Surveyors map harbours, ponds and canals where a crewed launch is too big or too costly. Two people need an uncrewed catamaran that they can carry to the bank and launch by hand. It runs survey lines by itself, records depth and side-scan sonar with position, and sends a live picture of the water ahead. It works in fresh and salt water, in rain and sun, and is often set down on stones. Weed, and the hands of bystanders, must be kept from the propellers.

| Target | Value |
|---|---|
| Yearly volume | 20 |
| Size, assembled | up to 1,300 x 1,100 x 900 mm |
| Mass, ready to run | up to 40 kg |
| Taken apart for transport | pieces up to 15 kg, with one hand tool at most |
| Spare payload | 5 kg |
| Draft with payload | up to 200 mm |
| Running time | 16 h at a mean draw of 100 W |
| Supply | 25 V, to suit our chargers |
| Pull at rest | at least 100 N |
| Sonar head (ours) | 150 x 42 x 20 mm, with a 13 mm plug on its cable |
| Its place | face at least 80 mm under water; depth adjustable by 100 mm; heading returns within 1 degree |
| Its view | clear from 11 to 69 degrees below level, both sides |
| Drag on it | 40 N aft |
| Position antennas (ours) | two, 150 mm across, 5/8 inch 11-thread mounts, at least 500 mm apart |
| Flooding | stays afloat with a hull flooded and payload aboard |
| Emergency stop | one button on board stops all thrust; radio and positioning stay on |
| Cost | up to 15,000 euros to build; tooling up to 10,000 euros in all |

# The design

## What the numbers ask for

Sixteen hours at 100 W is 1,600 Wh, or about 9 kg of lithium-ion packs. With payload the boat weighs about 40 kg, so each hull carries 20 kg.

Three load cases size the structure:
- 40 N aft on the sonar head at its lowest, 270 mm below the platform: 10.8 N·m.
- 80 N from each thruster, above the thrust I expect.
- About 16 kg of frame, electronics and payload hung between the hulls when the boat is lifted.

## Draft and carrying weight settle the layout

| Question | Chosen | Rejected, and why |
|---|---|---|
| Propellers | in tunnels under the sterns | pods below the keels: a 92 mm duct on 171 mm of draft makes 263, over the limit |
| Steering | unequal thrust | one propeller and a rudder: no steering at rest |
| Batteries | one in each hull | both on the frame: 11 kg plus 9.6 kg breaks the 15 kg limit |
| Sonar | pole between the hulls | head under one hull: to see sideways it must stand below the keel, where stones hit it first |
| Hulls | vacuum formed | injection moulded: a mould for a hull over 1.1 m long would take more than the tooling budget; hand laminate: hours of labour on each of 40 hulls |
| Frame | folded sheet | cross tubes: separate brackets for case, masts and pole |

The hulls stand 750 mm apart. Both shells have the same form and differ only in their drilled holes, so one plug serves both; the decks share another.

## A thin hull meant to float when holed

Each shell is 9 mm ASA drawn to about 3 mm. Forming asks for 3 degrees of draft on the sides and rounded chines. The wall will vary: I expect 2.3 mm at the thinnest and allow 2. Under 3.7 kPa, the 102 mm wide bottom of the battery well then sees 0.0037 x 102² / (2 x 2²) = 4.8 MPa, about a tenth of ASA's yield; the sheet's creep data must confirm that it bears this for good.

A narrow lined well runs down each hull, and closed-cell foam is poured round it. Foam and core boards fill about 13.5 litres a hull. With battery and plastic, a flooded hull should displace about 21 litres against its 20 kg share, with its deck awash.

The deck opening is 622 by 102 mm, for a pack 92 wide. The cover closes on a hollow seal. Its 1,470 mm at 0.08 N/mm push back with 117 N, or 59 N for each of two quarter-turn latches.

## Thrust without a shaft seal

Each propeller is 76 mm across and sits directly on a flooded outrunner. There is no gearbox and no shaft seal to wear. At 3,600 rpm, with a thrust coefficient of 0.5, thrust is 0.5 x 1,000 x 60² x 0.076⁴ = 60 N. A torque coefficient of 0.07 asks for 0.64 N·m; the motor is rated at 0.7, with a peak of 1.0. A ceramic ball bearing takes thrust both ways, and a polymer bush steadies the shaft at the propeller end.

The 80 N case acts 52 mm below the tunnel roof. Over the 24 mm between the two rows of M4 screws that is 87 N a screw. The thruster's lowest point, a lug of its outlet grille, is 17 mm above the keel line, so the boat can stand on its keels. A ribbed guard covers the inlet and a steel grille the outlet. Their gaps stay under 6 mm and the blades lie at least 20 mm behind them, as ISO 13857 asks where children's fingers can reach in; gaps of 11 mm would need 100 mm. The hub turns closer to the grille, so a disc in the grille's middle covers it.

## One folded sheet joins everything

The platform is 4 mm 5052 with sides sloping down to the hulls. Lifted by the deck handles, each side takes 196 N at 436 mm from the centre, less the hull's own 118 N at 375. At the windows in the slopes, 150 mm out, that makes 196 x 286 - 118 x 225 = 29,500 N·mm on about 200 mm of sheet: 29,500 / (200 x 4² / 6) = 55 MPa; even twice that at a window's corner stays below the yield of 160 MPa. Four struts run to lower feet and stop the hulls rolling about the upper ones.

The nose, which holds the pole, is open in the middle. Behind its edge flanges only two flat arms remain, with a second moment of about 500 mm⁴. They would let the sonar pitch. A 3 mm channel underneath adds about 13,900 mm⁴ and sees 18 MPa with the sonar's drag and the payload hung on its head.

## Setting the sonar's depth by feel

The pole is a 20 mm tube with a 15 mm bore, so the 13 mm plug passes. A spring plunger drops into one of six holes 25 mm apart and fixes depth and heading together. The worst section is the index hole just inside the carrier's mouth: 6.7 N·m gives about 16 MPa, and some three times that at the hole's edge, far below the 240 MPa yield of 6061-T6. A cap and a flared foot stop the pole at either end.

Two hollowed lips under the foot, 64 mm long, take the head's upper edges. The thumb screw draws the head up into them until no play is left. Held by its screw and cable boss alone, with 0.45 mm of play over 38 mm, a refitted head could turn by ±0.7 degree.

In the drawn station the upper edge of the side-scan fan passes about 9 mm under the keels. Even at its lowest the head stays 8 mm above the keel line, so on flat ground the keels touch first.

## Materials and processes for twenty boats

| Pieces | Material | Process |
|---|---|---|
| Shells, decks | ASA | vacuum formed, trimmed, drilled in a jig |
| Hatch covers, bulkheads, well walls | ASA | laser cut |
| Inwales | ABS | routed |
| Platform, struts, nose beam | 5052-H32 | laser cut, bent, powder coated |
| Hull feet | 6061-T6 | milled, anodised |
| Pole, masts, cap, case posts | 6061-T6 | turned or sawn |
| Thruster bodies, guards, propellers, pole carrier and foot, radio housing | PA12 | sintered from powder, no tooling |
| Bearing tubes, shafts | 316 | turned |
| Keepers, grilles | 316 | laser cut |

Motors, batteries, equipment case, camera, electronic modules, latches and connectors are bought; the hull and power boards are made to our own layout, still to be drawn.

## Signal cables that cannot be crossed

Two cables run from the case to each hull: one for supply, one for signals. Port and starboard signal plugs have different codings. The supply plugs are alike; crossing them only swaps the packs' voltage readings. The stop button feeds the relay coils in both hulls, so pressing it opens both drives and leaves the electronics' supply alone. Heat from the boards goes through the tray and four aluminium posts into the platform.

## Building and servicing

Feet are screwed to the outside of the open shell, bulkheads and well are bonded inside, and the foam is poured. Thruster and electrical shelf follow, then the deck is bonded on. The frame is joined to the hulls, and pole, masts and case are fitted to it. Batteries go in last, through the hatches. A thruster comes off with four screws, its gland nut and its motor plugs, all reached through the hatch. For transport, twelve hand knobs, four bolts and four cable plugs free the hulls.

## Check against the brief

The model that follows doesn't have the changes to the sonar's depth and heading and to the pull that this table asks for, and these hold up its release.

| Target | Verdict |
|---|---|
| Size | met: 1,140 x 962 x 774 mm |
| Mass | met on the estimate: 35 to 36 kg; to be weighed |
| Pieces, tools | 12 to 13 kg a hull with its battery, to be weighed; one 5 mm key: met |
| Payload, draft | 171 mm with 5 kg, estimated; to be tested |
| Running time, supply | 2 x 880 Wh / 100 W = 17.6 h from new 25 V packs: met on paper; the margin goes as cells age, and below 800 Wh a pack it is missed: larger packs, or will the buyer replace them then? |
| Pull | 120 N calculated, without what the close bars of guard and grille take; only 20 N is in hand. 60 N through the 0.00377 m² round the grille's disc makes a jet of 4 m/s, and about 830 mm² of flat bars stand in it. With a drag coefficient of 2 they take 2 x 0.5 x 1,000 x 4² x 0.00083 = 13.3 N from each thruster, which leaves about 93 N before the guard's share: missed on paper. The grille needs deeper bars with rounded edges, at the same gaps, and the thruster a stronger motor if that is not enough; to be tested with guard and grille on |
| Sonar depth | about 100 to 150 mm under water at the three lower stations, to be tested; 75 to 25 mm at the three raised ones: missed there; 125 mm of adjustment, but only 50 mm of it keeps the face deep enough: missed. Two more stations below, on a pole 50 mm longer and with the drag's sums redone, make that 100 mm, but the head would then hang 42 mm under the keels until raised for landing, and draw 171 + 42 = 213 mm with payload, 13 mm over the draft limit: will the buyer accept that? |
| Sonar heading | about ±0.5 degree of pin play, nearly 1 from end to end before the index holes' own errors: not shown when the depth is changed, and the plunger needs a tapered pin; met when the head is taken off and refitted, as the foot's lips hold it without play |
| Sonar view | met at the three lower stations; missed at the three raised ones, where the hulls clip the fan; the two lower stations asked for above make five clear ones |
| Sonar drag | pole (48 of 240 MPa) and beam (18 of 160 MPa) met; printed carrier and foot to be tested |
| Antennas | met: 660 mm apart, on 5/8 inch threads |
| Flooding | at most a litre a hull in hand, half that at 41 kg, and less as the boat heels toward the flooded side: not shown. The heeled balance must be worked out, and foam added if it falls short; to be tested |
| Stop | met by the circuit as described; its boards must still be laid out, and the stop tested |
| Weed, hands | hands: gaps of at most 5.9 mm, with the blades 20 mm or more behind them, which ISO 13857 allows for children from three years up: met. How the close bars cope with weed is to be tested |
| Stones | not shown: one stone can press a hull's 20 kg into 2 mm of ASA; the first shell must be loaded so, and gets keel strips if it fails |
| Salt water, rain, sun | not shown: the case's heat in full sun, with 23 W of boards inside, must be worked out, motors and mixed-metal joints soaked in salt water, and the closed boat hosed down as in rain |
| Survey lines, live picture | autopilot, sonar and camera link are drawn; to be tried afloat |
| Cost | not costed, so not shown: build and tooling need quotes before release; shared forming plugs, laser-cut sheet, printed nylon and a stock case serve it |

Weak spots still open: the shell's wall must be gauged on the first forming, with 2 mm as the least. The radio's rod antenna stands in part of the aft position antenna's sky; positions must be checked with the radio sending, and the rod moved if they suffer. The platform's edges are broken by hand.

design.py (build123d, millimetres) builds the pieces and their assembly, and ends with product, the parts list, where each made piece names the folder of its shop programs. Its other words: bodies: what moves as one, the first standing still; joins: how the copies of a body hold; joints: a tree, each at 0 in the pose drawn; stops: copies that meet at the end of a range; couples: gears, screws, belts and cables; order: each copy with the way it comes from, and how far; show: about six seconds of the product at work; yearly: how many are made in a year; spec: the ratings, loads, sizes and flows of such a product; drives: what moves each axis; tools: tool points with their payload; balances: it walks, flies, swims or balances; harnesses: wires and cables with their ends, holds and runs, cut to length. Part 1 of 4:

FILE: design.py
import functools
import math

from build123d import *

# x to port, y aft from the bow, z up from the keel. A side is +1 for port and -1 for starboard.
SIDES = (1, -1)

# ---- Hulls
HULL_X = 375
WALL = 3
SHELL_SHEET, SHELL_FRAME, SHELL_RISER = 9, (320, 1280), 200  # a shell's sheet, the clamp frame's opening, and the plug's riser from the sheer to its base plate
BOND, SEAM_BOND = 0.1, 0.15  # glue lines; the second lies between shell and deck
WASHER_T, M4_WASHER_T = 1.6, 0.8
SEAL_T, SEAL_ROOM = 1.5, 1.2  # flat gaskets, free and squeezed
SHEER_Z, HALF_BEAM, SIDE_DRAFT = 209, 94, 3
BOW_Y, BODY_FORE, BODY_AFT, TRANSOM_Y, TRANSOM_HALF = 18, 275, 1020, 1134, 45
BOW_PLAN = [(26, BOW_Y), (48, 58), (HALF_BEAM, 180)]  # control points: half width, y
STERN_PLAN = [(HALF_BEAM, 1046), (82, 1096), (74, TRANSOM_Y)]
KEEL = [(-35, 266, 0.5), (20, 203, 0.7), (69, 138, 1.5), (131, 67, 1.85), (210, 27, 1.35), (300, 7, 0.82),
        (400, 0, 0.64), (520, 0, 0.64), (680, 0, 0.64), (840, 0, 0.64), (1010, 21, 0.64), (1190, 44, 0.64)]  # control points: y, z, rise of the V
KEEL_ROUND, CHINE_R = 10, 12
TUNNEL_FLAT, TUNNEL_Z, TUNNEL_HALF, TUNNEL_R, TUNNEL_DRAFT, TUNNEL_RAMP, TUNNEL_KNEE_R, TUNNEL_LIP = 920, 118, 48, 32, 7, 38, 158, 4.5
DECK_Z, CROWN_R, DECK_EDGE_R, DROOP_Y, DROOP_R = 233, 700, 6, 190, 4000
INWALE_W, INWALE_T, INWALE_Z, INWALE_END_GAP = 9, 15, 202, 2.5  # the ring behind the seam of deck and shell; the gaps take up their shrinkage
HATCH_Y, HATCH_L, HATCH_W, HATCH_R, HATCH_GAP, LATCH_PITCH = 653, 642, 122, 18, 1.5, 562
COVER_T, LEDGE, HATCH_LIFT, STIFFENER = 4, 10, 45, (88, 606, 30)
HATCH_SEAL, HATCH_SEAL_ROOM, HATCH_SEAL_WALL = 8, 5, 1.5  # hollow D seal, free and squeezed: 60 N a latch
LATCH_D, LATCH_GRIP_D, LATCH_BARREL, LATCH_CUP, LATCH_BOSS, LATCH_TURN, SPINDLE_D, SPINDLE_SQUARE = 56, 40, 45, 16, 24, 90, 12, 8
CAM_T, CAM_RADII, CAM_ANGLES, CAM_RISE, KEEPER = 6, (32, 39), (45, 82, 98), 4, (60, LEDGE, 1.5)  # angles: foot of the ramp, its top, end of the flat
KEEPER_DROP, CAM_Z = COVER_T + HATCH_SEAL_ROOM + WALL + 0.7 + KEEPER[2], -LATCH_BOSS - 0.2 - CAM_T
RECESS_LIP_R, RECESS_FOOT_R = 3.3, 2.5  # the formed sheet rounds the hatch recess
RAIL_Z, RAIL_H, RAIL_T, RAIL_ENDS = 211, 20, 12, (256, 975)
RAIL_PILOT, RAIL_PILOT_DEPTH, RAIL_PILOT_POINT, RAIL_SCREW_SEAT = 2.7, 10, 0.8, 9  # the depth is of the full diameter; the drill's point ends blind in the inwale
RAIL_SCREW_Z, RAIL_SCREWS = 213, [(1, 154), (1, 756), (1, 880), (-1, 247), (-1, 990)]  # outboard (1) or inboard (-1), y
HANDLE_YS, HANDLE_LEAN, HANDLE_PITCH, HANDLE_BASE = (258, 1044), 5, 102, (28, 124)
HANDLE_SQUEEZE, HANDLE_SEAT = 0.45, 3  # the rubber base seals its screw holes; the screws bear on moulded-in steel bushes
BLIND_NUT_SHANK, BLIND_NUT_H, BLIND_NUT_THREAD = 6.35, 10, 8  # closed clinch nuts under the handles: no thread leads into the hull
NUT_BITE = 0.1  # of a clinch nut's knurled shank in its hole
FEET = [(342, 176), (915, 176), (359, 94), (926, 94)]  # y, z of the top: upper fore, upper aft, lower fore, lower aft
FOOT_L, FOOT_W, FOOT_T, FOOT_ROOT, FOOT_H, FOOT_R = 104, 33, 5, 15, 11, 8
FOOT_BOLT_X, FOOT_BOLT_PITCH = 23, 84
FOOT_NUT_SHANK, FOOT_NUT_GRIP, TAB_HOLE = 8, 2, 7.5  # the lock nuts are clinched into the feet, so the knobs work by hand; the play lies in the tabs
FOOT_SCREW_PITCH, FOOT_SEAT, FOOT_NOTCH, FOOT_NOTCH_R = 50, 8, 16, 3.5
BACKING_T, FOOT_BACKING, FOOT_TAP, FOOT_DRILL = 3, (20, 66, 10), 6.3, 7.6
# The hulls carry 36 kg at z = 158, and 41 kg at z = 171. A flooded hull floats on its 13.5 litres of foam and its own volume.
SOCKET_YS, OPENINGS_Z, VENT_Y = (987, 1012), 186, 1114  # supply and signal socket, their height, and the vent on the deck
DRAIN_Z = 14  # at the foot of the tunnel's ramp, where the bilge ends: ashore it runs dry when the bow is lifted
BULKHEAD_T, FORE_BULKHEAD_Y, WEB_Y, WEB_TOP, AFT_BULKHEAD_Y = 4, 277, 639, 140, 1036
WELL_HALF, WELL_Y, WELL_WALL_T, LIMBER_W, LIMBER_TOP = HATCH_W / 2 - LEDGE, 324, 2, 24, 18  # the lined well in the buoyancy foam
TRUNK_H, TRUNK_W, TRUNK_WALL, TRUNK_BOND, TRUNK_Y = 30, 60, 2, 0.4, sum(SOCKET_YS) / 2  # box tube from the well to the sockets' backs
BEARER, BEARER_YS, BEARER_PILOT, SHELF_SCREW_X = 12, (676, 850), 2.7, 44  # square bars under the gear shelf
WELL_OUTER = WELL_HALF + WELL_WALL_T
CORE_T, CORE_AFT, CORE_ZS, CORE_RAKE, CORE_STEP = 20, 965, (58, 104, 195), (60, 14), (820, 880)  # zs: foot, step over the tunnel, top
TRAY_T, TRAY_L, TRAY_Z, TRAY_FOOT, SHELF_Y, SHELF_L, SHELF_Z = 2, 236, 64, (16, 170), 774, 212, 124
TRAY_Y = WEB_Y - BOND - TRAY_L / 2
BATTERY, BATTERY_Y, BATTERY_SOCKET, STRAP_PITCH, PROBE_Z = (92, 280, 100), 498, (-28, 88), 140, 52  # the packs lie forward to trim the boat
WEBBING, WEBBING_T, LOOP_L, LOOP_H = 25, 1.5, 100, 28  # straps, and the pack's lifting loop
STOP_W, STOP_H, STOP_GAP = 70, 25, 3  # tongue of the tray that stops the pack
HULL_BOARD, HULL_BOARD_Y, ESC_Y, ESC_PITCH, BULLET_PITCH = (88, 96), 742, 818, 72, 8
DRIP_COVER, SPACER_H = (100, 116, 2), 50
TIE_XS, TIE_Y = (20, 36), 868  # tie bridges in the gear shelf
PCB_T, PCB_EDGE, STANDOFF_H, STANDOFF_D = 1.6, 4, 8, 4.2

# ---- Thrusters: z runs aft from the bearing tube's flange and x points up
THRUSTER_Y, THRUSTER_Z = 975, 66
PROP_D, PROP_PITCH, PROP_SEAT, PROP_SCREW_PITCH = 76, 80, 58, 22
MOTOR_D, TUBE_FLANGE, TUBE_D, TUBE_L, TUBE_BORE, MOTOR_SCREW_PITCH = 36, 6, 12, 45, 8, 26
STACK_Z, STACK_L, END_WINDING = 18, 24, 3  # the stator's laminations, and the copper beyond each end
BUSH_L, BUSH_FLANGE, BUSH_PRESS, SHAFT_D, SHAFT_PLAY, SHAFT_SEAT_D, SHAFT_PRESS = 8, 1, 0.06, 6, 0.12, 5, 0.05  # the bush closes by half of the play as it is pressed in
BEARING_BORE, BEARING_D, BEARING_W, BEARING_RINGS, TUBE_BACK = 4, 13, 5, (6.9, 10.4), -3  # size 624; it takes the thrust both ways
ROTOR_SEAT, ROTOR_END, SHAFT_TAIL, SHAFT_THREAD_END, FLUSH_D = 48, 54, -10, TUBE_BACK + 1, 5
NACELLE_FORE, DUCT_FORE, DUCT_AFT, GRILLE_T, GRILLE_SCREW_R, LEAD_Z = -14, 22, 68, 1.5, 44.5, 10.5
PAD, MOTOR_CABLE_D, GLAND_D, GLAND_FLATS, GLAND_HEAD = [(-15, -48), (15, -48), (15, 0), (-15, 0)], 8.5, 14, 18, 7
SLEEVE_D, MOTOR_GRIP = 6, 16  # steel sleeves take the motor screws' preload off the nylon
SLEEVE_NIP = 0.08  # each sleeve is faced shorter by this (+-0.02) than its guard and body measure, so the screw nips both
SLEEVE_L = MOTOR_GRIP - SLEEVE_NIP
MOTOR_SCREW_SEAT = TUBE_BACK - MOTOR_GRIP
GUARD_NOTCH_W, GUARD_NOTCH_L, GUARD_NOTCH_DEPTH = 9.6, 8, 20  # room for each motor screw's head and washer in the intake guard's cone
PAD_SCREWS = [(across, along) for across in (-9, 9) for along in (-42, -18)]

# ---- Frame
PLATE_T, PLATFORM_Z, SLOPE, TAB_L, TAB_GAP, KNEE_X, STRUT_END_X = 4, 292, 40, 44, 4, 197, 162
BEND_RATIO, BEND_K = 1.25, 0.43  # inside radius over thickness
EDGE_BREAK = 0.3  # on both faces of the platform's outline, windows and slots
MASTS = [(310, 184), (970, 165)]  # y, length
MAST_D, MAST_STUD_D, MAST_STUD_PITCH, MAST_STUD_L, MAST_WASHER_T, RELIEF = 16, 12, 1.75, 24, 2.5, 4
MAST_RUN_OUT, MAST_ROOT_R = 3.5, 0.4  # the stud keeps its full diameter through the platform
MAST_KEY, MAST_KEY_DEPTH, MAST_PILOT, MAST_PILOT_DEPTH = 8.1, 10, 8.2, 13  # an 8 mm key in the top holds the mast while its nut is drawn to 20 N m
GNSS_THREAD_D, GNSS_PITCH, GNSS_THREAD_L = 15.875, 2.309, 22  # 5/8 inch, 11 threads per inch; the bar has no shoulder, so the antenna seats on its tip
NOSE_HALF, NOSE_Y, TAIL_Y, TOP_FORE, TOP_AFT, NOSE_FLANGE, NOSE_WINDOW_AFT = 17, 288, 992, 515, 850, 19, 500
BEAM_T, BEAM_YS, BEAM_HALF, BEAM_DEPTH, BEAM_FORK, BEAM_SCREW_YS = 3, (412, 622), 66, 23, 34, (530, 608)  # the channel under the nose
WINDOWS = [[(148, 518), (148, 629), (204, 583), (204, 442)], [(148, 683), (148, 820), (204, 853), (204, 652)]]  # x, y
STRUTS = {"fore": dict(foot=2, knee=(360, 434), end=(424, 492), screws=[(182, 424), (171, 454)], holes=(351, 400)),
          "aft": dict(foot=3, knee=(855, 928), end=(832, 898), screws=[(182, 888), (171, 858)], holes=(885, 934))}
POLE_Y, POLE_D, POLE_WALL, POLE_Z, POLE_L, POLE_SCREW_Z = 436, 20, 2.5, 84, 268, 93
CAP_D, CAP_H, CAP_CHAMFER = 24, 14, 1  # a cap nut stands 2 proud of the pole's end, as its lower stop
CAP_PITCH, CAP_DEPTH, CAP_RELIEF, CAP_HOLE, CAP_SEAT_D, POLE_THREAD_L = 1, 12, (20.4, 1.5), 14, 32, 13  # M20 x 1; relief: diameter, width; the sonar's plug passes the hole
SONAR_CABLE_D, POLE_SCREW_SEAT, CLAMP_SEAT = 4.5, 13.5, 14
# A side-scan face 3 high gives a fan of 29 degrees each way at 455 kHz: 11 to 69 below level, which passes under the keels from the drawn station down.
ARRAY, ARRAY_AT, ARRAY_TILT = (4, 70, 3), (19.5, 34, -18), 40
POLE_STATIONS, INDEX_D, INDEX_HOLE = range(-50, 76, 25), 5, 5.1  # index holes in the pole's aft side set the head's depth and heading
PLUNGER_Z, PLUNGER_THREAD_L, PLUNGER_STROKE, PLUNGER_INSERT_D = -36, 12, 5, 13
POLE_PLAY, POLE_LEAD_IN, SONAR_ARM_T = 0.4, 0.7, 11  # play in the printed bores
CARRIER_W, CARRIER_L, CARRIER_H, CARRIER_WING = 118, 46, 92, 24
CARRIER_BOLTS, CLAMP_SCREW_ZS, CLAMP_SCREW_Y = (94, 26), (-58, -80), -16.5
SONAR_Z, SONAR_FOOT_H, SONAR_KNOB_Y = 78, 38, 38
CAMERA_AT, CAMERA_SHELF_T = (-203, 313), 6
CAMERA_SCREW_R, TILT_Z, RACE_Z, WHEEL_X, WHEEL_R, CHEEK_X = 46, 45, 20, 38, 7, 20
WHEEL_SQUEEZE, RACE_LIP = 0.4, (32.5, 17.05)  # the rubber wheel presses the rollers up under the race's lip (radius, z)

# ---- Case: its own origin is the middle of its floor's underside
CASE_Y, CASE_W, CASE_L, CASE_H, CASE_SEAM, CASE_R, CASE_RIM, CASE_WALL = 694, 292, 346, 173, 125, 26, 6, 4
RIM_X = CASE_W / 2 + CASE_RIM
RIB_X, RIB_T, RIB_YS, SHORT_RIB_Y = -RIM_X - 11, 5, (82, 127), 54
LATCH_Y = sum(RIB_YS) / 2
PANEL_LINES = range(-108, 109, 36)
LID_PIVOT, LATCH_PIVOT, HANDLE_PIVOT = (RIM_X + 6, CASE_SEAM), (-RIM_X - 5, CASE_SEAM + 10), (-RIM_X - 3, 84)  # x, z
FRONT_PORTS = {"sonar": (78, 70), "service": (-2, 46), "camera": (-50, 44), "coax": (40, 91)}  # x, z
AFT_PORTS = {"port supply": (50, 42), "port signal": (22, 42), "starboard supply": (-50, 42), "starboard signal": (-22, 42),
             "coax": (24, 91), "stop": (76, 84), "main": (-26, 84)}
PORT_HOLES = {"coax": 10.2, "stop": 22.3, "main": 19.2, "gland": 12.2}  # the M12 sockets take SOCKET_HOLE
SOCKET_HOLE, SOCKET_OUT, SOCKET_IN, PLUG_L, COAX_OUT, COAX_PLUG_L = 16.2, 11, 12, 40, 10, 16
SPOT_FACE, SPOT_RIM = 1, 4.5  # each port's O-ring has a flat seat, cut below the panel lines
PORT_WALL = CASE_WALL - SPOT_FACE
WHIP_AT, RADIO_Y, RADIO_SIZE, ROD_Y = (6, -139), 57, (50, 252, 40), 99
RADIO_SLOTS, RADIO_SLOT_ZS = range(-16, 93, 12), (10, 21, 32)
RADIO_SCREWS, RADIO_SEAT_END, GASKET_T, GASKET_ROOM = [(x, y) for x in (-18, 18) for y in (-105, 93)], 100, 3, 2
CARD, CARD_Y, CARD_FIN, CARD_SCREWS, CARD_LEAD = (32, 152, 14), -16, 18, [(8, -70), (-8, 38)], (0, -40)  # the screws lie off the lid's middle panel line
LID_GLAND_D, LID_GLAND_THREAD, LID_GLAND_L, CARD_ENTRY, RADIO_CABLE_D = 12, 8, 22, (20, 6), 5  # entry: the recess in the radio from which its lead comes
LID_WASHER = (3.5, 11)  # bore and rim of the bonded sealing washers under all screws through the lid
LID_TIES = [(118, -120, 0), (46, 100, -10), (118, 110, 0), (-45, -28, -100), (70, -70, 0)]  # tie mounts (x, y, turn)
WALL_TIE_YS, WALL_TIE_Z, BRIDGE_H = (-40, 20), 100, 4
LIGHT, LIGHT_Z, LIGHT_BEZEL, LIGHT_STUD_D, LIGHT_FLUTE_PITCH = (76, 18, 6), 143, 2, 10, 8  # side lights: length, height, depth
MOUNTS, GEAR_TRAY, GEAR_TRAY_T = (170, 256), (244, 292), 3
POST_D, POST_H, POST_SPIGOT, POST_STUD, POST_TAP, POST_DRILL = 36, 16, 20, (8, 1.25, 16), 9, 11  # stud: diameter, pitch, length
POST_FLATS, POST_HEX_H = 30, 8  # a socket holds the post while its nut is tightened
POST_RING, POST_CORD, POST_GROOVE_W, POST_GROOVE_H = 22, 3.5, 4.7, 2.6  # the groove alone sets the O-ring's squeeze: 26%, and 17% if the floor is 0.3 thin
POWER_BOARD, POWER_BOARD_Y, REGULATORS, GAP_PAD = (150, 80), 70, [(-44, -6), (42, -4)], (30, 30, 6)
UNITS = {  # bought boards on the tray: size, place, chips (x, y, w, l, h), sockets (kind, x, y)
    "Sonar unit": ((70, 70), (82, -85), [(-12, -2, 28, 26, 7), (18, 0, 18, 20, 14)],
                   {"head": ("JST XH 7", -4, -22), "power": ("JST GH 2", 16, 27), "net": ("JST GH 4", -18, 22)}),
    "GNSS receiver": ((46, 70), (15, -85), [(-8, -4, 20, 30, 4)],
                      {"fore": ("SMA", 12, -16), "aft": ("SMA", 12, 4), "data": ("JST GH 4", -6, 28)}),
    "Router": ((90, 70), (-70, -85), [(-20, -4, 30, 30, 9), (10, -2, 16, 22, 5)],
               {"service": ("JST GH 4", 32, -18), "camera": ("JST GH 6", 14, -24), "sonar": ("JST GH 4", 34, 16), "radio": ("JST GH 6", 22, 27),
                "computer": ("JST GH 4", 0, 24), "power": ("JST XH 2", -30, 27)}),
    "Computer": ((85, 56), (-72, -10), [(-8, 2, 28, 22, 10), (16, -4, 10, 14, 2)],
                 {"net": ("JST GH 4", 2, -18), "serial": ("JST GH 3", 28, 8), "power": ("JST XH 2", 14, 20)}),
    "Autopilot": ((50, 56), (5, -10), [(0, 0, 16, 22, 8)],
                  {"gnss": ("JST GH 4", 4, -19), "serial": ("JST GH 3", -16, 8), "radio": ("JST GH 4", 16, -10), "control": ("JST GH 3", 16, 12), "main": ("JST XH 11", 0, 19)}),
    "Telemetry radio": ((70, 28), (82, -26), [(0, 0, 18, 18, 5)], {"data": ("JST GH 4", -18, 2), "aerial": ("SMA", 19, 0)}),
    "Control receiver": ((50, 24), (82, 8), [(8, 0, 14, 12, 3)], {"data": ("JST GH 3", -10, 0)}),
}

UP = (Align.CENTER, Align.CENTER, Align.MIN)
DOWN = (Align.CENTER, Align.CENTER, Align.MAX)
BEHIND = (Align.MAX, Align.CENTER, Align.CENTER)
CUT = Mode.SUBTRACT


# ======== Helpers and the hull's lines

def tan(degrees):
    return math.tan(math.radians(degrees))


def sin(degrees):
    return math.sin(math.radians(degrees))


def cos(degrees):
    return math.cos(math.radians(degrees))


def side_x(z, inset=0):
    """Half width of the parallel body at height z."""
    return HALF_BEAM - inset - (SHEER_Z - z) * tan(SIDE_DRAFT)


def waterline(z, grow):
    """The outline of the sheer, grown all round and laid at height z."""
    bow = Edge.make_bezier((0, BOW_Y), *BOW_PLAN, (HALF_BEAM, BODY_FORE))
    stern = Edge.make_bezier((HALF_BEAM, BODY_AFT), *STERN_PLAN, (TRANSOM_HALF, TRANSOM_Y))
    curves = []
    for curve, spots in ((bow, [(k / 16) ** 1.7 for k in range(17)]), (stern, [k / 10 for k in range(11)])):
        points = [curve @ s + (curve % s).cross(Vector(0, 0, 1)) * grow + Vector(0, 0, z) for s in spots]
        curves.append(Edge.make_spline(points, [curve % 0, curve % 1], parameters=[s * curve.length for s in spots], scale=False))
    half = [curves[0], Edge.make_line(curves[0] @ 1, curves[1] @ 0), curves[1]]
    other = [edge.mirror(Plane.YZ) for edge in half]
    return Wire([*half, Edge.make_line(half[2] @ 1, other[2] @ 1), *other[::-1]])


def topsides(z0, z1, inset, flare=1):
    """The sides between two heights; they flare upward on the shell, and downward (flare -1) on the deck."""
    return Solid.make_loft([waterline(z, flare * (z - SHEER_Z) * tan(SIDE_DRAFT) - inset) for z in (z0, z1)], ruled=True)


def keel_at(u):
    """y, z and rise of the V at u along the keel's uniform cubic B-spline."""
    rows = [tuple(2 * a - b for a, b in zip(KEEL[0], KEEL[1])), *KEEL, tuple(2 * a - b for a, b in zip(KEEL[-1], KEEL[-2]))]
    k = min(int(u), len(KEEL) - 2)
    t = u - k
    weights = ((1 - t) ** 3, 3 * t ** 3 - 6 * t * t + 4, -3 * t ** 3 + 3 * t * t + 3 * t + 1, t ** 3)
    return [sum(w * row[i] for w, row in zip(weights, rows[k:k + 4])) / 6 for i in range(3)]


def above_bottom(inset):
    """All that lies above the V bottom."""
    def skin(x, u):
        y, z, rise = keel_at(u)
        return Vector(x, y, z + rise * (math.hypot(x, KEEL_ROUND) - KEEL_ROUND))

    def point(x, u):
        here = skin(x, u)
        return here + (skin(x + 0.01, u) - skin(x - 0.01, u)).cross(skin(x, u + 0.001) - here).normalized() * inset

    across = [-120, -85, -55, -35, -21, -12, -5, 0, 5, 12, 21, 35, 55, 85, 120]
    frames = [Wire([Edge.make_spline([point(x, k / 2) for x in across], parameters=across)]) for k in range(2 * len(KEEL) - 1)]
    return Solid.extrude(Shell.make_loft(frames).face(), (0, 0, 420))


def tunnel(grow):
    """The thruster's tunnel: one arched section that rises out of the keel and runs out through the transom."""
    depth, top = TUNNEL_Z + 30, TUNNEL_HALF + grow * (1 / cos(TUNNEL_DRAFT) - tan(TUNNEL_DRAFT))
    foot = top + (depth + grow) * tan(TUNNEL_DRAFT)
    arch = Face(Wire.make_polygon([(-foot, 0, -depth), (foot, 0, -depth), (top, 0, grow), (-top, 0, grow)]))
    arch = arch.fillet_2d(TUNNEL_R + grow, arch.vertices().group_by(Axis.Z)[-1]).translate((0, TUNNEL_FLAT, TUNNEL_Z))
    knee = Axis((0, TUNNEL_FLAT, TUNNEL_Z - TUNNEL_KNEE_R), (1, 0, 0))
    inlet = Solid.extrude(arch.rotate(knee, TUNNEL_RAMP), Vector(0, -cos(TUNNEL_RAMP), -sin(TUNNEL_RAMP)) * 220)
    return Solid.extrude(arch, (0, 300, 0)).fuse(Solid.revolve(arch, TUNNEL_RAMP, knee), inlet)


def creases(solid, below):
    """The sharp edges of a solid that lie under a height."""
    sharp = []
    for edge in solid.edges():
        faces = [face for face in solid.faces() if any(edge.is_same(e) for e in face.edges())]
        if len(faces) == 2 and (edge @ 0.5).Z < below and faces[0].normal_at(edge @ 0.5).get_angle(faces[1].normal_at(edge @ 0.5)) > 8:
            sharp.append(edge)
    return sharp


@functools.cache
def hull_form(inset):
    """The hull's body, carried on above the sheer; inset by the wall it is the room inside."""
    top = SHEER_Z + 40 + inset
    form = topsides(-10, top, inset).intersect(above_bottom(inset)).solid()
    form = form.fillet(CHINE_R - inset, creases(form, top - 1))
    form = form.cut(tunnel(inset)).solid()
    return form.fillet(TUNNEL_LIP - inset, creases(form, top - 1))


def under_crown(drop):
    """All that lies under the deck's crown, lowered by drop; the crown droops toward the bow."""
    radius, half = CROWN_R - drop, HALF_BEAM + 20
    edge_z = DECK_Z - CROWN_R + math.sqrt(radius ** 2 - half ** 2)
    corners = [(half, DROOP_Y, edge_z), (half, DROOP_Y, 120), (-half, DROOP_Y, 120), (-half, DROOP_Y, edge_z)]
    section = Face(Wire([Edge.make_three_point_arc(corners[3], (0, DROOP_Y, DECK_Z - drop), corners[0]), *Wire.make_polygon(corners, close=False).edges()]))
    return Solid.extrude(section, (0, TRANSOM_Y, 0)).fuse(Solid.revolve(section, 5, Axis((0, DROOP_Y, DECK_Z - DROOP_R), (1, 0, 0))))


def hatch_outline(grow, z):
    outline = Wire.make_rect(HATCH_W + 2 * grow, HATCH_L + 2 * grow)
    return Face(outline).fillet_2d(HATCH_R + grow, outline.vertices()).translate((0, HATCH_Y, z))


@functools.cache
def deck_form(inset):
    """The deck's body with its hatch recess, carried on below the seam."""
    form = topsides(SHEER_Z - 20 - inset, DECK_Z + 10, inset, -1).intersect(under_crown(inset)).solid()
    form = form.fillet(DECK_EDGE_R - inset, [edge for edge in creases(form, DECK_Z) if (edge @ 0.5).Z > SHEER_Z])
    recess = Solid.make_loft([hatch_outline(HATCH_GAP + inset + rise * tan(5), DECK_Z - COVER_T + rise).outer_wire() for rise in (-16, 12)], ruled=True)
    recess = recess.cut(under_crown(COVER_T + HATCH_SEAL_ROOM + inset)).solid()
    form = form.cut(recess.fillet(RECESS_FOOT_R + inset / 2, creases(recess, DECK_Z))).solid()
    return form.fillet(RECESS_LIP_R - inset, [edge for edge in creases(form, DECK_Z + 1) if (edge @ 0.5).Z > SHEER_Z])


def at(point, z_dir=(0, 0, 1), x_dir=None):
    return Plane(origin=point, x_dir=x_dir, z_dir=z_dir).location


def grid(across, along):
    """The corners of a centred rectangle."""
    return [(x * across / 2, y * along / 2) for x, y in ((-1, -1), (-1, 1), (1, 1), (1, -1))]


def board_holes(size):
    return grid(size[0] - 2 * PCB_EDGE, size[1] - 2 * PCB_EDGE)


def outline(points, radius=0):
    """A face through corners (x, y) or (x, y, own radius)."""
    face = Face(Wire.make_polygon([p[:2] for p in points]))
    face = face if face.normal_at().Z > 0 else Face(Wire.make_polygon([p[:2] for p in points[::-1]]))
    for p in points:
        if r := (p[2] if len(p) > 2 else radius):
            face = face.fillet_2d(r, [face.vertices().sort_by_distance((*p[:2], 0))[0]])
    return face


def in_arcs(wire, flatten):
    """A face within a closed wire, redrawn in lines and arcs; flatten gives x and y for each of its points."""
    def drawn(edge, start, end):
        points = [Vector(flatten(edge @ (start + (end - start) * k / 4))) for k in range(5)]
        for fit in (lambda: Edge.make_line(*points[::4]), lambda: Edge.make_three_point_arc(*points[::2])):
            if max(map(fit().distance_to, points)) < 0.02:
                return [fit()]
        return drawn(edge, start, (start + end) / 2) + drawn(edge, (start + end) / 2, end)

    return Face(Wire.combine([piece for edge in wire.edges() for piece in drawn(edge, 0, 1)], 0.01)[0])


def turned(points):
    """A solid of revolution about z through corners (radius, z) or (radius, z, corner radius)."""
    return Solid.revolve(Plane.XZ * outline(points), 360, Axis.Z)


def slab(face, plane, start, end):
    """A face laid on a plane and extruded from start to end along its normal."""
    return Solid.extrude(plane.offset(start) * face, plane.z_dir * (end - start))


def block(xs, ys, zs):
    """A box between two x, two y and two z."""
    return Solid.make_box(*(abs(b - a) for a, b in (xs, ys, zs)), Plane((min(xs), min(ys), min(zs))))


def rod(d, start, end):
    way = Vector(end) - Vector(start)
    return Solid.make_cylinder(d / 2, way.length, Plane(start, z_dir=way))


def hexagon(flats, z0, z1):
    return slab(outline([(flats / 2 / cos(30) * cos(a), flats / 2 / cos(30) * sin(a)) for a in range(0, 360, 60)]), Plane.XY, z0, z1)


def allowance(angle, t):
    return math.radians(abs(angle)) * (BEND_RATIO + BEND_K) * t


def setback(angle, t):
    """From a corner of a sheet's underside to the start of its bend."""
    return (BEND_RATIO + (angle > 0)) * t * tan(abs(angle) / 2)


def unroll(corners, t):
    """The bends (flat x, angle) and the flat length of a sheet whose underside runs through corners (x, z)."""
    legs = [Vector(b) - Vector(a) for a, b in zip(corners, corners[1:])]
    bends, x = [], legs[0].length
    for leg, after in zip(legs, legs[1:]):
        angle = math.degrees(math.atan2(leg.cross(after).Z, leg.dot(after)))
        bends.append((x - setback(angle, t) + allowance(angle, t) / 2, angle))
        x += allowance(angle, t) - 2 * setback(angle, t) + after.length
    return bends, x


def bend_zone(bend, t):
    return bend[0] - allowance(bend[1], t) / 2, bend[0] + allowance(bend[1], t) / 2


def folded(flat, bends, t, edge_break=0):
    """The part of a flat blank beyond x = 0, folded along lines parallel to y."""
    def between(x0, x1):
        return flat.intersect(outline([(x0, -2000), (x1, -2000), (x1, 2000), (x0, 2000)])).faces()

    def panel(face, *seams):
        solid = Solid.extrude(face, (0, 0, t))
        if not edge_break:
            return solid
        rims = [edge for edge in solid.edges().filter_by(Plane.XY) if not edge.is_closed and all(abs((edge @ 0.5).X - x) > 1e-4 for x in seams)]
        return solid.chamfer(edge_break, None, rims)

    solids, place, start = [], Location(), 0
    for bend in bends:
        (x0, x1), angle = bend_zone(bend, t), bend[1]
        centre = (x0, 0, (BEND_RATIO + 1) * t if angle > 0 else -BEND_RATIO * t)
        solids += [place * panel(face, start, x0) for face in between(start, x0)]
        for box in (face.bounding_box() for face in between(x0, x1)):
            edge = Plane.YZ.offset(x0) * outline([(box.min.Y, 0), (box.max.Y, 0), (box.max.Y, t), (box.min.Y, t)])
            if edge_break:
                edge = edge.chamfer_2d(edge_break, edge_break, edge.vertices())
            solids.append(place * Solid.revolve(edge, abs(angle), Axis(centre, (0, -angle, 0))))
        place, start = place * Pos(centre) * Rot(0, -angle, 0) * Pos(-x1, 0, -centre[2]), x1
    solids += [place * panel(face, start) for face in between(start, 2000)]
    return solids[0].fuse(*solids[1:], tol=1e-4)


# ======== Places on a hull, in the hull's own frame

def on_side(side, y, z):
    """On the inboard side of a hull: x out of the wall, z up along it."""
    return at((-side * side_x(z), y, z), (-side * sin(SIDE_DRAFT), 0, cos(SIDE_DRAFT)), (-side * cos(SIDE_DRAFT), 0, -sin(SIDE_DRAFT)))


def through_side(side, y, z):
    """On the inboard side of a hull, with z out of the wall."""
    return on_side(side, y, z) * Rot(0, 90, 0)


def foot_roots(side):
    return [on_side(side, *foot) * Pos(0, 0, -FOOT_H / 2) * Rot(0, 90, 0) for foot in FEET]


def foot_screws(side):
    return [root * Pos(0, way * FOOT_SCREW_PITCH / 2) for root in foot_roots(side) for way in (-1, 1)]


def hull_ports(side):
    return [through_side(side, y, OPENINGS_Z) for y in SOCKET_YS]


def handle_seats(side):
    return [Pos(0, y, DECK_Z - CROWN_R) * Rot(0, side * HANDLE_LEAN, 0) * Pos(0, 0, CROWN_R - HANDLE_SQUEEZE) for y in HANDLE_YS]


def handle_screws(side):
    return [seat * Pos(0, way * HANDLE_PITCH / 2) for seat in handle_seats(side) for way in (-1, 1)]


def rail_screws(side):
    """Under each screw's head, with z out of the wall."""
    line, places = waterline(RAIL_SCREW_Z, (SHEER_Z - RAIL_SCREW_Z) * tan(SIDE_DRAFT)), []
    for out, y in RAIL_SCREWS:
        point = Vector(line.intersect(Plane.XZ.offset(-y)).vertices().sort_by(Axis.X)[side * out > 0])
        normal = line.tangent_at(point).cross(Vector(0, 0, 1))
        places.append(at(point, normal * math.copysign(1, normal.X * point.X) + Vector(0, 0, tan(SIDE_DRAFT))) * Pos(0, 0, RAIL_SCREW_SEAT))
    return places


THRUSTER = at((0, THRUSTER_Y, THRUSTER_Z), (0, 1, 0), (0, 0, 1))
PENETRATOR = at((0, THRUSTER_Y + LEAD_Z, TUNNEL_Z), (0, 0, -1), (1, 0, 0))
PAD_HOLES = [at((x, THRUSTER_Y + y, TUNNEL_Z), (0, 0, -1)) for x, y in PAD_SCREWS]
VENT = Pos(0, VENT_Y, DECK_Z)
RAMP_TOP = Pos(0, TUNNEL_FLAT, TUNNEL_Z - TUNNEL_KNEE_R) * Rot(TUNNEL_RAMP, 0, 0) * at((0, 0, TUNNEL_KNEE_R), (0, 0, -1), (1, 0, 0))
DRAIN = RAMP_TOP * Pos(0, (RAMP_TOP.position.Z - DRAIN_Z) / sin(TUNNEL_RAMP))
HATCH_LATCHES = [Pos(0, HATCH_Y, DECK_Z) * Rot(0, 0, turn) * Pos(0, LATCH_PITCH / 2) for turn in (180, 0)]
FLIP = Rot(180, 0, 0)


def shell_holes(side):
    """Place (z out of the wall) and diameter of each hole in a shell."""
    return [*((p, 5.5) for p in foot_screws(side)), *((p, SOCKET_HOLE) for p in hull_ports(side)),
            (DRAIN, 12.2), (PENETRATOR, GLAND_D + 0.2), *((p, 4.5) for p in PAD_HOLES)]


def deck_holes(side):
    return [*((p * Pos(0, 0, HANDLE_SQUEEZE), 4.5) for p in handle_screws(side)), (VENT, 12.2), *((p * Pos(0, 0, -RAIL_SCREW_SEAT), RAIL_PILOT) for p in rail_screws(side))]


# ======== Hull pieces

def make_shell(side):
    with BuildPart() as shell:
        add(hull_form(0))
        add(hull_form(WALL), mode=CUT)
        split(bisect_by=Plane.XY.offset(SHEER_Z - SEAM_BOND / 2), keep=Keep.BOTTOM)
        add([place * rod(d, (0, 0, 2), (0, 0, -WALL - 2)) for place, d in shell_holes(side)], mode=CUT)
    return shell.part


def make_deck(side):
    with BuildPart() as deck:
        add(deck_form(0))
        add(deck_form(WALL), mode=CUT)
        split(bisect_by=Plane.XY.offset(SHEER_Z + SEAM_BOND / 2), keep=Keep.TOP)
        extrude(hatch_outline(-LEDGE, SHEER_Z), 30, dir=(0, 0, 1), mode=CUT)
        add([place * rod(d, (0, 0, 2), (0, 0, -WALL - 2)) for place, d in deck_holes(side)], mode=CUT)
    return deck.part


def inwale_outline(inset):
    middle, half = (BOW_Y + TRANSOM_Y) / 2, (TRANSOM_Y - BOW_Y) / 2
    grow = -WALL - BOND - (INWALE_Z + INWALE_T - SHEER_Z) * tan(SIDE_DRAFT) - inset
    return in_arcs(waterline(0, grow), lambda point: (point.X, middle + (point.Y - middle) * (1 - INWALE_END_GAP / half)))


def inwale_holes():
    """The rail screws' blind pilots for either hand, from the deck's outer face."""
    return [up(-INWALE_Z) * place * up(-RAIL_SCREW_SEAT) for side in SIDES for place in rail_screws(side)]


def make_inwale():
    with BuildPart() as inwale:  # bonded to the tooled inner faces of shell and deck, it guides the deck down onto the shell's rim
        extrude(inwale_outline(0), INWALE_T, dir=(0, 0, 1))
        extrude(inwale_outline(INWALE_W), INWALE_T, dir=(0, 0, 1), mode=CUT)
        with Locations(*inwale_holes()):
            add(turned([(0, 0), (RAIL_PILOT / 2, 0), (RAIL_PILOT / 2, -RAIL_PILOT_DEPTH), (0, -RAIL_PILOT_DEPTH - RAIL_PILOT_POINT)]), mode=CUT)
    return inwale.part


def crowned(drop, thick):
    """A layer that follows the deck's crown over the hatch."""
    ends = [(0, HATCH_Y + way * HATCH_L, DECK_Z - CROWN_R) for way in (-1, 1)]
    return rod(2 * (CROWN_R - drop), *ends).cut(rod(2 * (CROWN_R - drop - thick), *ends)).rotate(Axis(ends[0], (0, 1, 0)), 45)


def cover_flat():
    return hatch_outline(0, 0).make_holes([Pos(0, place.position.Y) * Wire.make_circle(LATCH_BARREL / 2 + 0.25) for place in HATCH_LATCHES])


def make_hatch_cover():
    with BuildPart() as cover:
        extrude(cover_flat(), DECK_Z + 1, dir=(0, 0, 1))
        add(crowned(0, COVER_T), mode=Mode.INTERSECT)
    return cover.part


def stiffener_flat():
    width, length, depth = STIFFENER
    bends, half = unroll([(0, 0), (width / 2 - TRAY_T, 0), (width / 2 - TRAY_T, TRAY_T - depth)], TRAY_T)
    return pierced(outline(grid(2 * half, length), 12), [(0, way * LATCH_PITCH / 2, LATCH_D + 6) for way in (-1, 1)]), bends


def make_hatch_stiffener():
    with BuildPart() as stiffener:  # a channel that keeps the cover straight on its gasket between the latches
        add(folded(*stiffener_flat(), TRAY_T))
        mirror(about=Plane.YZ)
    return stiffener.part


def make_hatch_gasket():
    def ring(inset):
        band = hatch_outline(-1 - inset, 0).cut(hatch_outline(inset - 1 - HATCH_SEAL, 0)).face()
        return Solid.extrude(band, (0, 0, DECK_Z + 1)).intersect(crowned(COVER_T - 0.6 + inset, HATCH_SEAL_ROOM + 0.6 - 2 * inset)).solid()

    with BuildPart() as gasket:  # drawn as the cover flattens it, by 3
        add(ring(0))
        add(ring(HATCH_SEAL_WALL), mode=CUT)
    return gasket.part


def sector(corners, start, end):
    """A part of a turn about z through corners (radius, z)."""
    return Solid.revolve(Rot(0, 0, start) * (Plane.XZ * outline(corners)), end - start, Axis.Z)


def make_hatch_latch():
    bore, cup, barrel = SPINDLE_D / 2 + 0.1, LATCH_GRIP_D / 2 + 0.2, LATCH_BARREL / 2
    with BuildPart() as latch:
        add(turned([(bore, -LATCH_BOSS), (10, -LATCH_BOSS), (11, -LATCH_CUP - 3), (barrel, -LATCH_CUP - 3, 1), (barrel, 0), (LATCH_D / 2, 0), (LATCH_D / 2 - 1, 2),
                    (cup + 0.6, 2.2), (cup, 1.5), (cup, -LATCH_CUP), (bore, -LATCH_CUP)]))
        add(sector([(17, -LATCH_CUP), (cup, -LATCH_CUP), (cup, 3 - LATCH_CUP), (17, 3 - LATCH_CUP)], 0, 15))  # stop
    return latch.part


def make_latch_grip():
    r = LATCH_GRIP_D / 2
    with BuildPart() as grip:
        add(turned([(0, CAM_Z + CAM_T), (SPINDLE_D / 2, CAM_Z + CAM_T), (SPINDLE_D / 2, -LATCH_CUP), (r, -LATCH_CUP), (r, 2, 0.6), (0, 2.5)]))
        with BuildSketch(Plane.XY.offset(4 - LATCH_CUP)):  # a finger well on each side of the bar
            Circle(r - 1.5)
            Rectangle(LATCH_GRIP_D, 5, mode=CUT)
        extrude(amount=LATCH_CUP, mode=CUT)
        add(sector([(16.8, -LATCH_CUP), (r, -LATCH_CUP), (r, 3.2 - LATCH_CUP), (16.8, 3.2 - LATCH_CUP)], -LATCH_TURN, 15), mode=CUT)
        with Locations((0, 0, CAM_Z + 0.2)):
            Box(SPINDLE_SQUARE, SPINDLE_SQUARE, CAM_T, align=UP)
            Cylinder(2.5, 14, align=UP, mode=CUT)
    return grip.part


def make_latch_cam():
    (inner, outer), (foot, top, heel) = CAM_RADII, CAM_ANGLES

    def shoe(drop):
        return [(inner, CAM_Z), (outer, CAM_Z), (outer, -KEEPER_DROP - drop), (inner, -KEEPER_DROP - drop)]

    ramp = Plane((0, 0, -KEEPER_DROP), (cos(top), sin(top), 0)).location * Rot(math.degrees(math.atan(CAM_RISE / (inner * sin(top - foot)))), 0, 0)
    with BuildPart() as cam:  # its ramp runs in under the keeper and draws the cover down
        add(sector(shoe(0), foot, heel))
        add(ramp * block((0, 50), (-50, 0), (0, 20)), mode=CUT)
        add(sector([(0, CAM_Z), (inner, CAM_Z), (inner, CAM_Z + CAM_T), (0, CAM_Z + CAM_T)], foot, heel))
        with Locations((0, 0, CAM_Z)):
            Cylinder(14, CAM_T, align=UP)
            Box(SPINDLE_SQUARE + 0.1, SPINDLE_SQUARE + 0.1, CAM_T, align=UP, mode=CUT)
    return cam.part


def make_latch_keeper():  # spreads the cam's push along the deck's ledge
    return plate(outline(grid(*KEEPER[:2]), 2), KEEPER[2])


def make_rub_rail(side):
    low, high = (RAIL_Z - SHEER_Z + way * RAIL_H / 2 for way in (-1, 1))
    path = waterline(SHEER_Z, 0)
    section = outline([(0, 0), (low * tan(SIDE_DRAFT), low), (RAIL_T, low, 7), (RAIL_T, high, 7), (-high * tan(SIDE_DRAFT), high)])
    gap = slab(outline([(-side * x, y) for x, y in ((40, RAIL_ENDS[0]), (140, RAIL_ENDS[0]), (140, RAIL_ENDS[1]), (40, RAIL_ENDS[1]))]), Plane.XY, 0, DECK_Z)
    run = Wire(path.cut(gap).edges())
    out = (run % 0).cross(Vector(0, 0, 1))
    out *= math.copysign(1, -side * out.X)
    with BuildPart() as rail:
        sweep(Plane(run @ 0, out, out.cross(Vector(0, 0, 1))) * section, run)
        for place in rail_screws(side):
            add([place * rod(3.6, (0, 0, 1), (0, 0, -RAIL_T)), place * rod(7, (0, 0, 0), (0, 0, RAIL_T))], mode=CUT)
    return rail.part


def make_deck_handle():
    with BuildPart() as handle:  # drawn at rest: a pull bows the grip up by 25 as its webbing slides in the ends
        add(slab(outline([(-58, 0), (58, 0), (46, 16, 12), (0, 19, 300), (-46, 16, 12)]), Plane.YZ, -10, 10))
        fillet([e for e in handle.edges() if abs(e.center().X) > 9 and e.center().Z > 1], 6)
        add(slab(outline([(-36, 0), (36, 0), (31, 7, 5), (-31, 7, 5)]), Plane.YZ, -11, 11), mode=CUT)
        with BuildSketch():
            RectangleRounded(*HANDLE_BASE, 5)
        extrude(amount=HANDLE_SEAT)
        with BuildSketch(Plane.XY.offset(HANDLE_SEAT)):  # a pocket in each end for the screw's head
            with GridLocations(0, HANDLE_PITCH + 10, 1, 2):
                SlotCenterToCenter(10, 10, rotation=90)
        extrude(amount=20, mode=CUT)
        with GridLocations(0, HANDLE_PITCH, 1, 2):
            Hole(2.25)
    return handle.part


def plate(flat, thick):
    with BuildPart() as part:
        extrude(flat, thick, dir=(0, 0, 1))
    return part.part


def pierced(face, holes):
    """A flat with round holes (x, y, d)."""
    return face.cut(*[Pos(x, y) * Face(Wire.make_circle(d / 2)) for x, y, d in holes]).face()


def make_handle_strip():  # bonded under the deck with its two nuts
    return plate(pierced(outline(grid(16, HANDLE_PITCH + 16), 4), [(0, way * HANDLE_PITCH / 2, BLIND_NUT_SHANK) for way in (-1, 1)]), BACKING_T)


def make_backing_plate():
    with BuildPart() as backing:  # bonded inside the shell; its M5 holes are blind, so the foot's screws open no way into the hull
        Box(*FOOT_BACKING, align=UP)
        with GridLocations(0, FOOT_SCREW_PITCH, 1, 2):
            add(turned([(0, 0), (2.5, 0), (2.5, FOOT_TAP), (2.1, FOOT_TAP), (2.1, FOOT_DRILL), (0, FOOT_DRILL + 1.25)]), mode=CUT)
    return backing.part


def make_thruster_plate():
    return plate(pierced(outline([(-18, -52), (18, -52), (18, 25), (-18, 25)], 5), [*((x, y, 4.5) for x, y in PAD_SCREWS), (0, LEAD_Z, GLAND_D + 0.4)]), BACKING_T)

def make_hull_foot():
    notch = slab(outline([(FOOT_SEAT, -FOOT_NOTCH / 2, FOOT_NOTCH_R), (FOOT_W, -FOOT_NOTCH / 2), (FOOT_W, FOOT_NOTCH / 2), (FOOT_SEAT, FOOT_NOTCH / 2, FOOT_NOTCH_R)]), Plane.XY, -FOOT_H, 0)
    with BuildPart() as foot:
        extrude(outline([(0, -FOOT_L / 2), (FOOT_W, -FOOT_L / 2, FOOT_R), (FOOT_W, FOOT_L / 2, FOOT_R), (0, FOOT_L / 2)]), FOOT_H, dir=(0, 0, -1))
        with Locations((FOOT_ROOT, 0, -FOOT_T)):
            Box(FOOT_W, FOOT_L, FOOT_H, align=(Align.MIN, Align.CENTER, Align.MAX), mode=CUT)
        for way in (-1, 1):
            with Locations((FOOT_BOLT_X, way * FOOT_BOLT_PITCH / 2)):
                Hole(FOOT_NUT_SHANK / 2)
            with Locations((0, way * FOOT_SCREW_PITCH / 2)):  # notch and hole for an M5 cap screw, under the frame's tab
                add([notch, rod(5.5, (0, 0, -FOOT_H / 2), (FOOT_SEAT, 0, -FOOT_H / 2))], mode=CUT)
    return foot.part


def hull_room(y0, y1):
    """The room inside the shell between two stations."""
    return hull_form(WALL).intersect(block((-2 * HALF_BEAM, 2 * HALF_BEAM), (y0, y1), (0, SHEER_Z))).solid()


def bulkhead(y, *gaps):
    """A panel cut to the inside of the shell at station y; the inwale sits on its shoulders. Each gap is a width and two heights."""
    section = in_arcs(hull_form(WALL + BOND).intersect(Plane.XZ.offset(-y)).face().outer_wire(), lambda point: (point.X, point.Z))
    with BuildPart() as panel:
        extrude(section, BULKHEAD_T, dir=(0, 0, 1))
        split(bisect_by=Plane.XZ.offset(-SHEER_Z), keep=Keep.TOP)
        shoulder = panel.vertices().sort_by(Axis.X)[-1].X - INWALE_W - 1.5
        add([block((side * shoulder, side * HALF_BEAM), (INWALE_Z, SHEER_Z), (0, BULKHEAD_T)) for side in SIDES], mode=CUT)
        for width, *heights in gaps:
            add(block((-width / 2, width / 2), heights, (0, BULKHEAD_T)), mode=CUT)
    return panel.part


def make_fore_bulkhead():
    return bulkhead(FORE_BULKHEAD_Y)


def make_battery_web():  # open below for bilge water
    return bulkhead(WEB_Y, (LIMBER_W, 0, LIMBER_TOP), (2 * HALF_BEAM, WEB_TOP, SHEER_Z))


def make_aft_bulkhead():  # arched over the tunnel
    return bulkhead(AFT_BULKHEAD_Y + BULKHEAD_T)


def well_side(*windows):
    """A side of the well. It stands on the shell from the well's end to the aft bulkhead, up over the tunnel, and is sealed to all three by a bead of adhesive."""
    sections = [in_arcs(hull_form(WALL + BOND).intersect(Plane.YZ.offset(x)).face().outer_wire(), lambda point: (point.Y, point.Z)) for x in (WELL_OUTER, WELL_HALF)]
    mortises = [(y, SHELF_Z - BEARER / 2, BEARER, BEARER) for y in BEARER_YS]
    through = (0, WELL_WALL_T)
    with BuildPart() as wall:
        extrude(sections[0], WELL_WALL_T, dir=(0, 0, 1))
        extrude(sections[1], WELL_WALL_T, dir=(0, 0, 1), mode=Mode.INTERSECT)
        add(block((WELL_Y, AFT_BULKHEAD_Y - BOND), (0, SHEER_Z), through), mode=Mode.INTERSECT)
        add(block((WEB_Y - BOND, WEB_Y + BULKHEAD_T + BOND), (0, WEB_TOP + BOND), through), mode=CUT)  # astride the battery web
        for y, z, length, height in (*mortises, *windows):
            with Locations((y, z)):
                Box(length + 2 * BOND, height + 2 * BOND, WELL_WALL_T, align=UP, mode=CUT)
    return wall.part


def make_well_wall():  # outboard
    return well_side()


def make_socket_wall():  # inboard
    return well_side((TRUNK_Y, OPENINGS_Z, TRUNK_W, TRUNK_H))


def make_wall_core():
    """Rigid PET foam board behind each side of the well: it keeps the thin wall flat while the foam rises. The resin passes under and over it."""
    foot, step, top = CORE_ZS
    with BuildPart() as core:
        extrude(outline([(WELL_Y, top), (WELL_Y, foot + CORE_RAKE[1]), (WELL_Y + CORE_RAKE[0], foot), (CORE_STEP[0], foot), (CORE_STEP[1], step), (CORE_AFT, step), (CORE_AFT, top)]), CORE_T)
        add(block((WEB_Y - BOND, WEB_Y + BULKHEAD_T + BOND), (0, WEB_TOP + BOND), (0, CORE_T)), mode=CUT)  # astride the battery web
    return core.part


CORES = [Plane.YZ.offset(x).location for x in (WELL_OUTER, -WELL_OUTER - CORE_T)]


def make_well_end():
    panel = bulkhead(WELL_Y)
    with BuildPart() as wall:  # closes the well forward, between its sides
        add(panel)
        add(block((BOND - WELL_HALF, WELL_HALF - BOND), (0, DECK_Z), (0, BULKHEAD_T)), mode=Mode.INTERSECT)
    return wall.part


TRUNK_L = round(side_x(OPENINGS_Z, WALL + TRUNK_BOND) - WELL_HALF, 1)


def trunk_place(side):
    """In the socket wall: z toward the shell, x up."""
    return [at((-side * WELL_HALF, TRUNK_Y, OPENINGS_Z), (-side, 0, 0), (0, 0, 1))]


def make_socket_trunk():
    with BuildPart() as trunk:  # keeps the foam off the sockets, and lets a box spanner reach their nuts
        with BuildSketch():
            Rectangle(TRUNK_H, TRUNK_W)
            Rectangle(TRUNK_H - 2 * TRUNK_WALL, TRUNK_W - 2 * TRUNK_WALL, mode=CUT)
        extrude(amount=2 * TRUNK_L)
        split(bisect_by=Plane((0, 0, TRUNK_L), z_dir=(-sin(SIDE_DRAFT), 0, cos(SIDE_DRAFT))), keep=Keep.BOTTOM)
    return trunk.part


def make_shelf_bearer():
    with BuildPart() as bearer:  # its ends lie in mortises of both walls
        Box(2 * WELL_OUTER, BEARER, BEARER, align=DOWN)
        with GridLocations(2 * SHELF_SCREW_X, 0, 2, 1):
            Hole(BEARER_PILOT / 2)
    return bearer.part


def buoyancy(y0, y1, *hollows):
    """Closed-cell foam, poured between two stations, then trimmed level with the seam."""
    rebate = block((-HALF_BEAM, HALF_BEAM), (0, TRANSOM_Y), (INWALE_Z, DECK_Z)).cut(Solid.extrude(inwale_outline(INWALE_W), (0, 0, DECK_Z)))
    with BuildPart() as foam:
        add(hull_room(y0, y1))
        for hollow in (rebate, *hollows):
            add(hollow, mode=CUT)
    return foam.part


def make_bow_foam():
    return buoyancy(0, FORE_BULKHEAD_Y)


def make_bay_foam(side):  # poured into the trough between the shell and the closed well
    return buoyancy(FORE_BULKHEAD_Y + BULKHEAD_T, AFT_BULKHEAD_Y,
                    block((-WELL_OUTER, WELL_OUTER), (WELL_Y, AFT_BULKHEAD_Y), (0, DECK_Z)),
                    block((-HALF_BEAM, HALF_BEAM), (WEB_Y, WEB_Y + BULKHEAD_T), (0, WEB_TOP)),
                    *(place * make_wall_core() for place in CORES),
                    *(place * slab(outline(grid(TRUNK_H, TRUNK_W)), Plane.XY, 0, 2 * TRUNK_L) for place in trunk_place(side)),
                    *(root * under(WALL) * make_backing_plate() for root in foot_roots(side)))


def make_stern_foam():  # the vent breathes over its top
    return buoyancy(AFT_BULKHEAD_Y + BULKHEAD_T, TRANSOM_Y)


def battery_tray_flat():
    """Flat and bends of a channel that stands in the V of the bottom on two inturned feet."""
    rise, leg = KEEL[-1][2], WELL_HALF - BOND
    heel, toe = ((x, rise * (math.hypot(x, KEEL_ROUND) - KEEL_ROUND) + (WALL + 2 * BOND + TRAY_T) * math.hypot(1, rise)) for x in (leg - TRAY_T, leg - TRAY_T - TRAY_FOOT[0]))
    bends, width = unroll([(0, TRAY_Z), (leg - TRAY_T, TRAY_Z), heel, toe], TRAY_T)
    ankle = bend_zone(bends[1], TRAY_T)[0]
    half = [(ankle - 3, -TRAY_L / 2, 3), (ankle - 3, TRAY_L / 2 - TRAY_FOOT[1]), (width, TRAY_L / 2 - TRAY_FOOT[1], 3), (width, TRAY_L / 2, 3)]
    slots = [Pos(x, y + BATTERY_Y - TRAY_Y) * outline(grid(10, WEBBING + 3), 0.5) for x, y in grid(BATTERY[0] + 9.6, STRAP_PITCH)]
    return outline([*half, *((-x, *rest) for x, *rest in half[::-1])]).cut(*slots).face(), bends


STOP_PLACE = Pos(0, -TRAY_L / 2) * Rot(0, 0, -90)
STOP_REACH = TRAY_Y - TRAY_L / 2 - BATTERY_Y + BATTERY[1] / 2 + STOP_GAP + TRAY_T
STOP_BENDS, STOP_L = unroll([(0, 0), (STOP_REACH, 0), (STOP_REACH, STOP_H)], TRAY_T)


def battery_stop_flat():
    return outline([(0, -STOP_W / 2), (STOP_L, -STOP_W / 2, 5), (STOP_L, STOP_W / 2, 5), (0, STOP_W / 2)])


def make_battery_tray():
    with BuildPart() as tray:
        add(folded(*battery_tray_flat(), TRAY_T))
        mirror(about=Plane.YZ)
        add(STOP_PLACE * folded(battery_stop_flat(), STOP_BENDS, TRAY_T))
    return tray.part


SHELF_SCREWS = [(side * SHELF_SCREW_X, y) for y in BEARER_YS for side in SIDES]


def make_gear_shelf():  # it also spreads the motor controller's heat
    holes = [*((x, y + HULL_BOARD_Y) for x, y in board_holes(HULL_BOARD)), *((way * ESC_PITCH / 2, ESC_Y) for way in (-1, 1))]
    slots = [Pos(side * x + way * 4, TIE_Y - SHELF_Y) * outline(grid(3, 8), 1) for side in SIDES for x in TIE_XS for way in (-1, 1)]
    flat = outline(grid(2 * WELL_HALF - 2, SHELF_L), 3).cut(*slots)
    return plate(pierced(flat, [(x, y - SHELF_Y, d) for spots, d in ((holes, STANDOFF_D), (SHELF_SCREWS, 4)) for x, y in spots]), TRAY_T)


def make_drip_cover():  # sheds what runs off the open hatch beyond the hull board
    return plate(pierced(outline(grid(*DRIP_COVER[:2]), 3), [(x, y, 3.2) for x, y in board_holes(HULL_BOARD)]), DRIP_COVER[2])


PACK_SOCKET = at((BATTERY_SOCKET[0], BATTERY[1] / 2, BATTERY_SOCKET[1]), (0, 1, 0), (1, 0, 0))


def make_battery():
    with BuildPart() as battery:
        Box(*BATTERY, align=UP)
        fillet(battery.edges().group_by(Axis.Z)[-1].filter_by(Axis.Y), 6)
        with Locations(PACK_SOCKET):
            Box(22, 12, 4, align=UP)  # XT60 socket
        with BuildSketch(Plane.YZ.shift_origin((0, 0, BATTERY[2]))):  # lifting loop: its webbing runs under the cells, inside the wrap
            for grow, mode in ((0, Mode.ADD), (-WEBBING_T, CUT)):
                half, high = LOOP_L / 2 + grow, LOOP_H + grow
                add(outline([(-half, 0), (half, 0), (half - 4, high, 16 + grow), (4 - half, high, 16 + grow)]), mode=mode)
        extrude(amount=WEBBING / 2, both=True)
    return battery.part


def make_battery_strap():
    def loop(grow):
        half, low, high = BATTERY[0] / 2 + grow, -TRAY_T - grow, BATTERY[2] + grow
        return outline([(-half, low), (half, low), (half, high, 6 + grow), (-half, high, 6 + grow)])

    with BuildPart() as strap:
        add(slab(loop(WEBBING_T).cut(loop(0)).face(), Plane.XZ, -WEBBING / 2, WEBBING / 2))
        with Locations((10, 0, BATTERY[2] + 1)):
            Box(32, 30, 7, align=UP)  # cam buckle
    return strap.part


def make_motor_controller():
    with BuildPart() as controller:
        extrude(pierced(outline(grid(ESC_PITCH + 10, 30), 4), [(way * ESC_PITCH / 2, 0, 3.4) for way in (-1, 1)]), 2)
        Box(60, 30, 13, align=UP)
        add([rod(5.5, (k * BULLET_PITCH, 15, 7.5), (k * BULLET_PITCH, 19, 7.5)) for k in (-1, 0, 1)])  # 3.5 mm bullet sockets
    return controller.part


def make_leak_probe():
    with BuildPart() as probe:
        Box(12, 5, 34, align=(Align.CENTER, Align.MIN, Align.MAX))
        add([rod(2, (x, 2.5, -34), (x, 2.5, -44)) for x in (-3, 3)])
    return probe.part


def circuit_board(size):
    return plate(pierced(outline(grid(*size), 2), [(x, y, 3.2) for x, y in board_holes(size)]), PCB_T)


def make_hull_board():
    return circuit_board(HULL_BOARD)


def make_power_board():
    return circuit_board(POWER_BOARD)
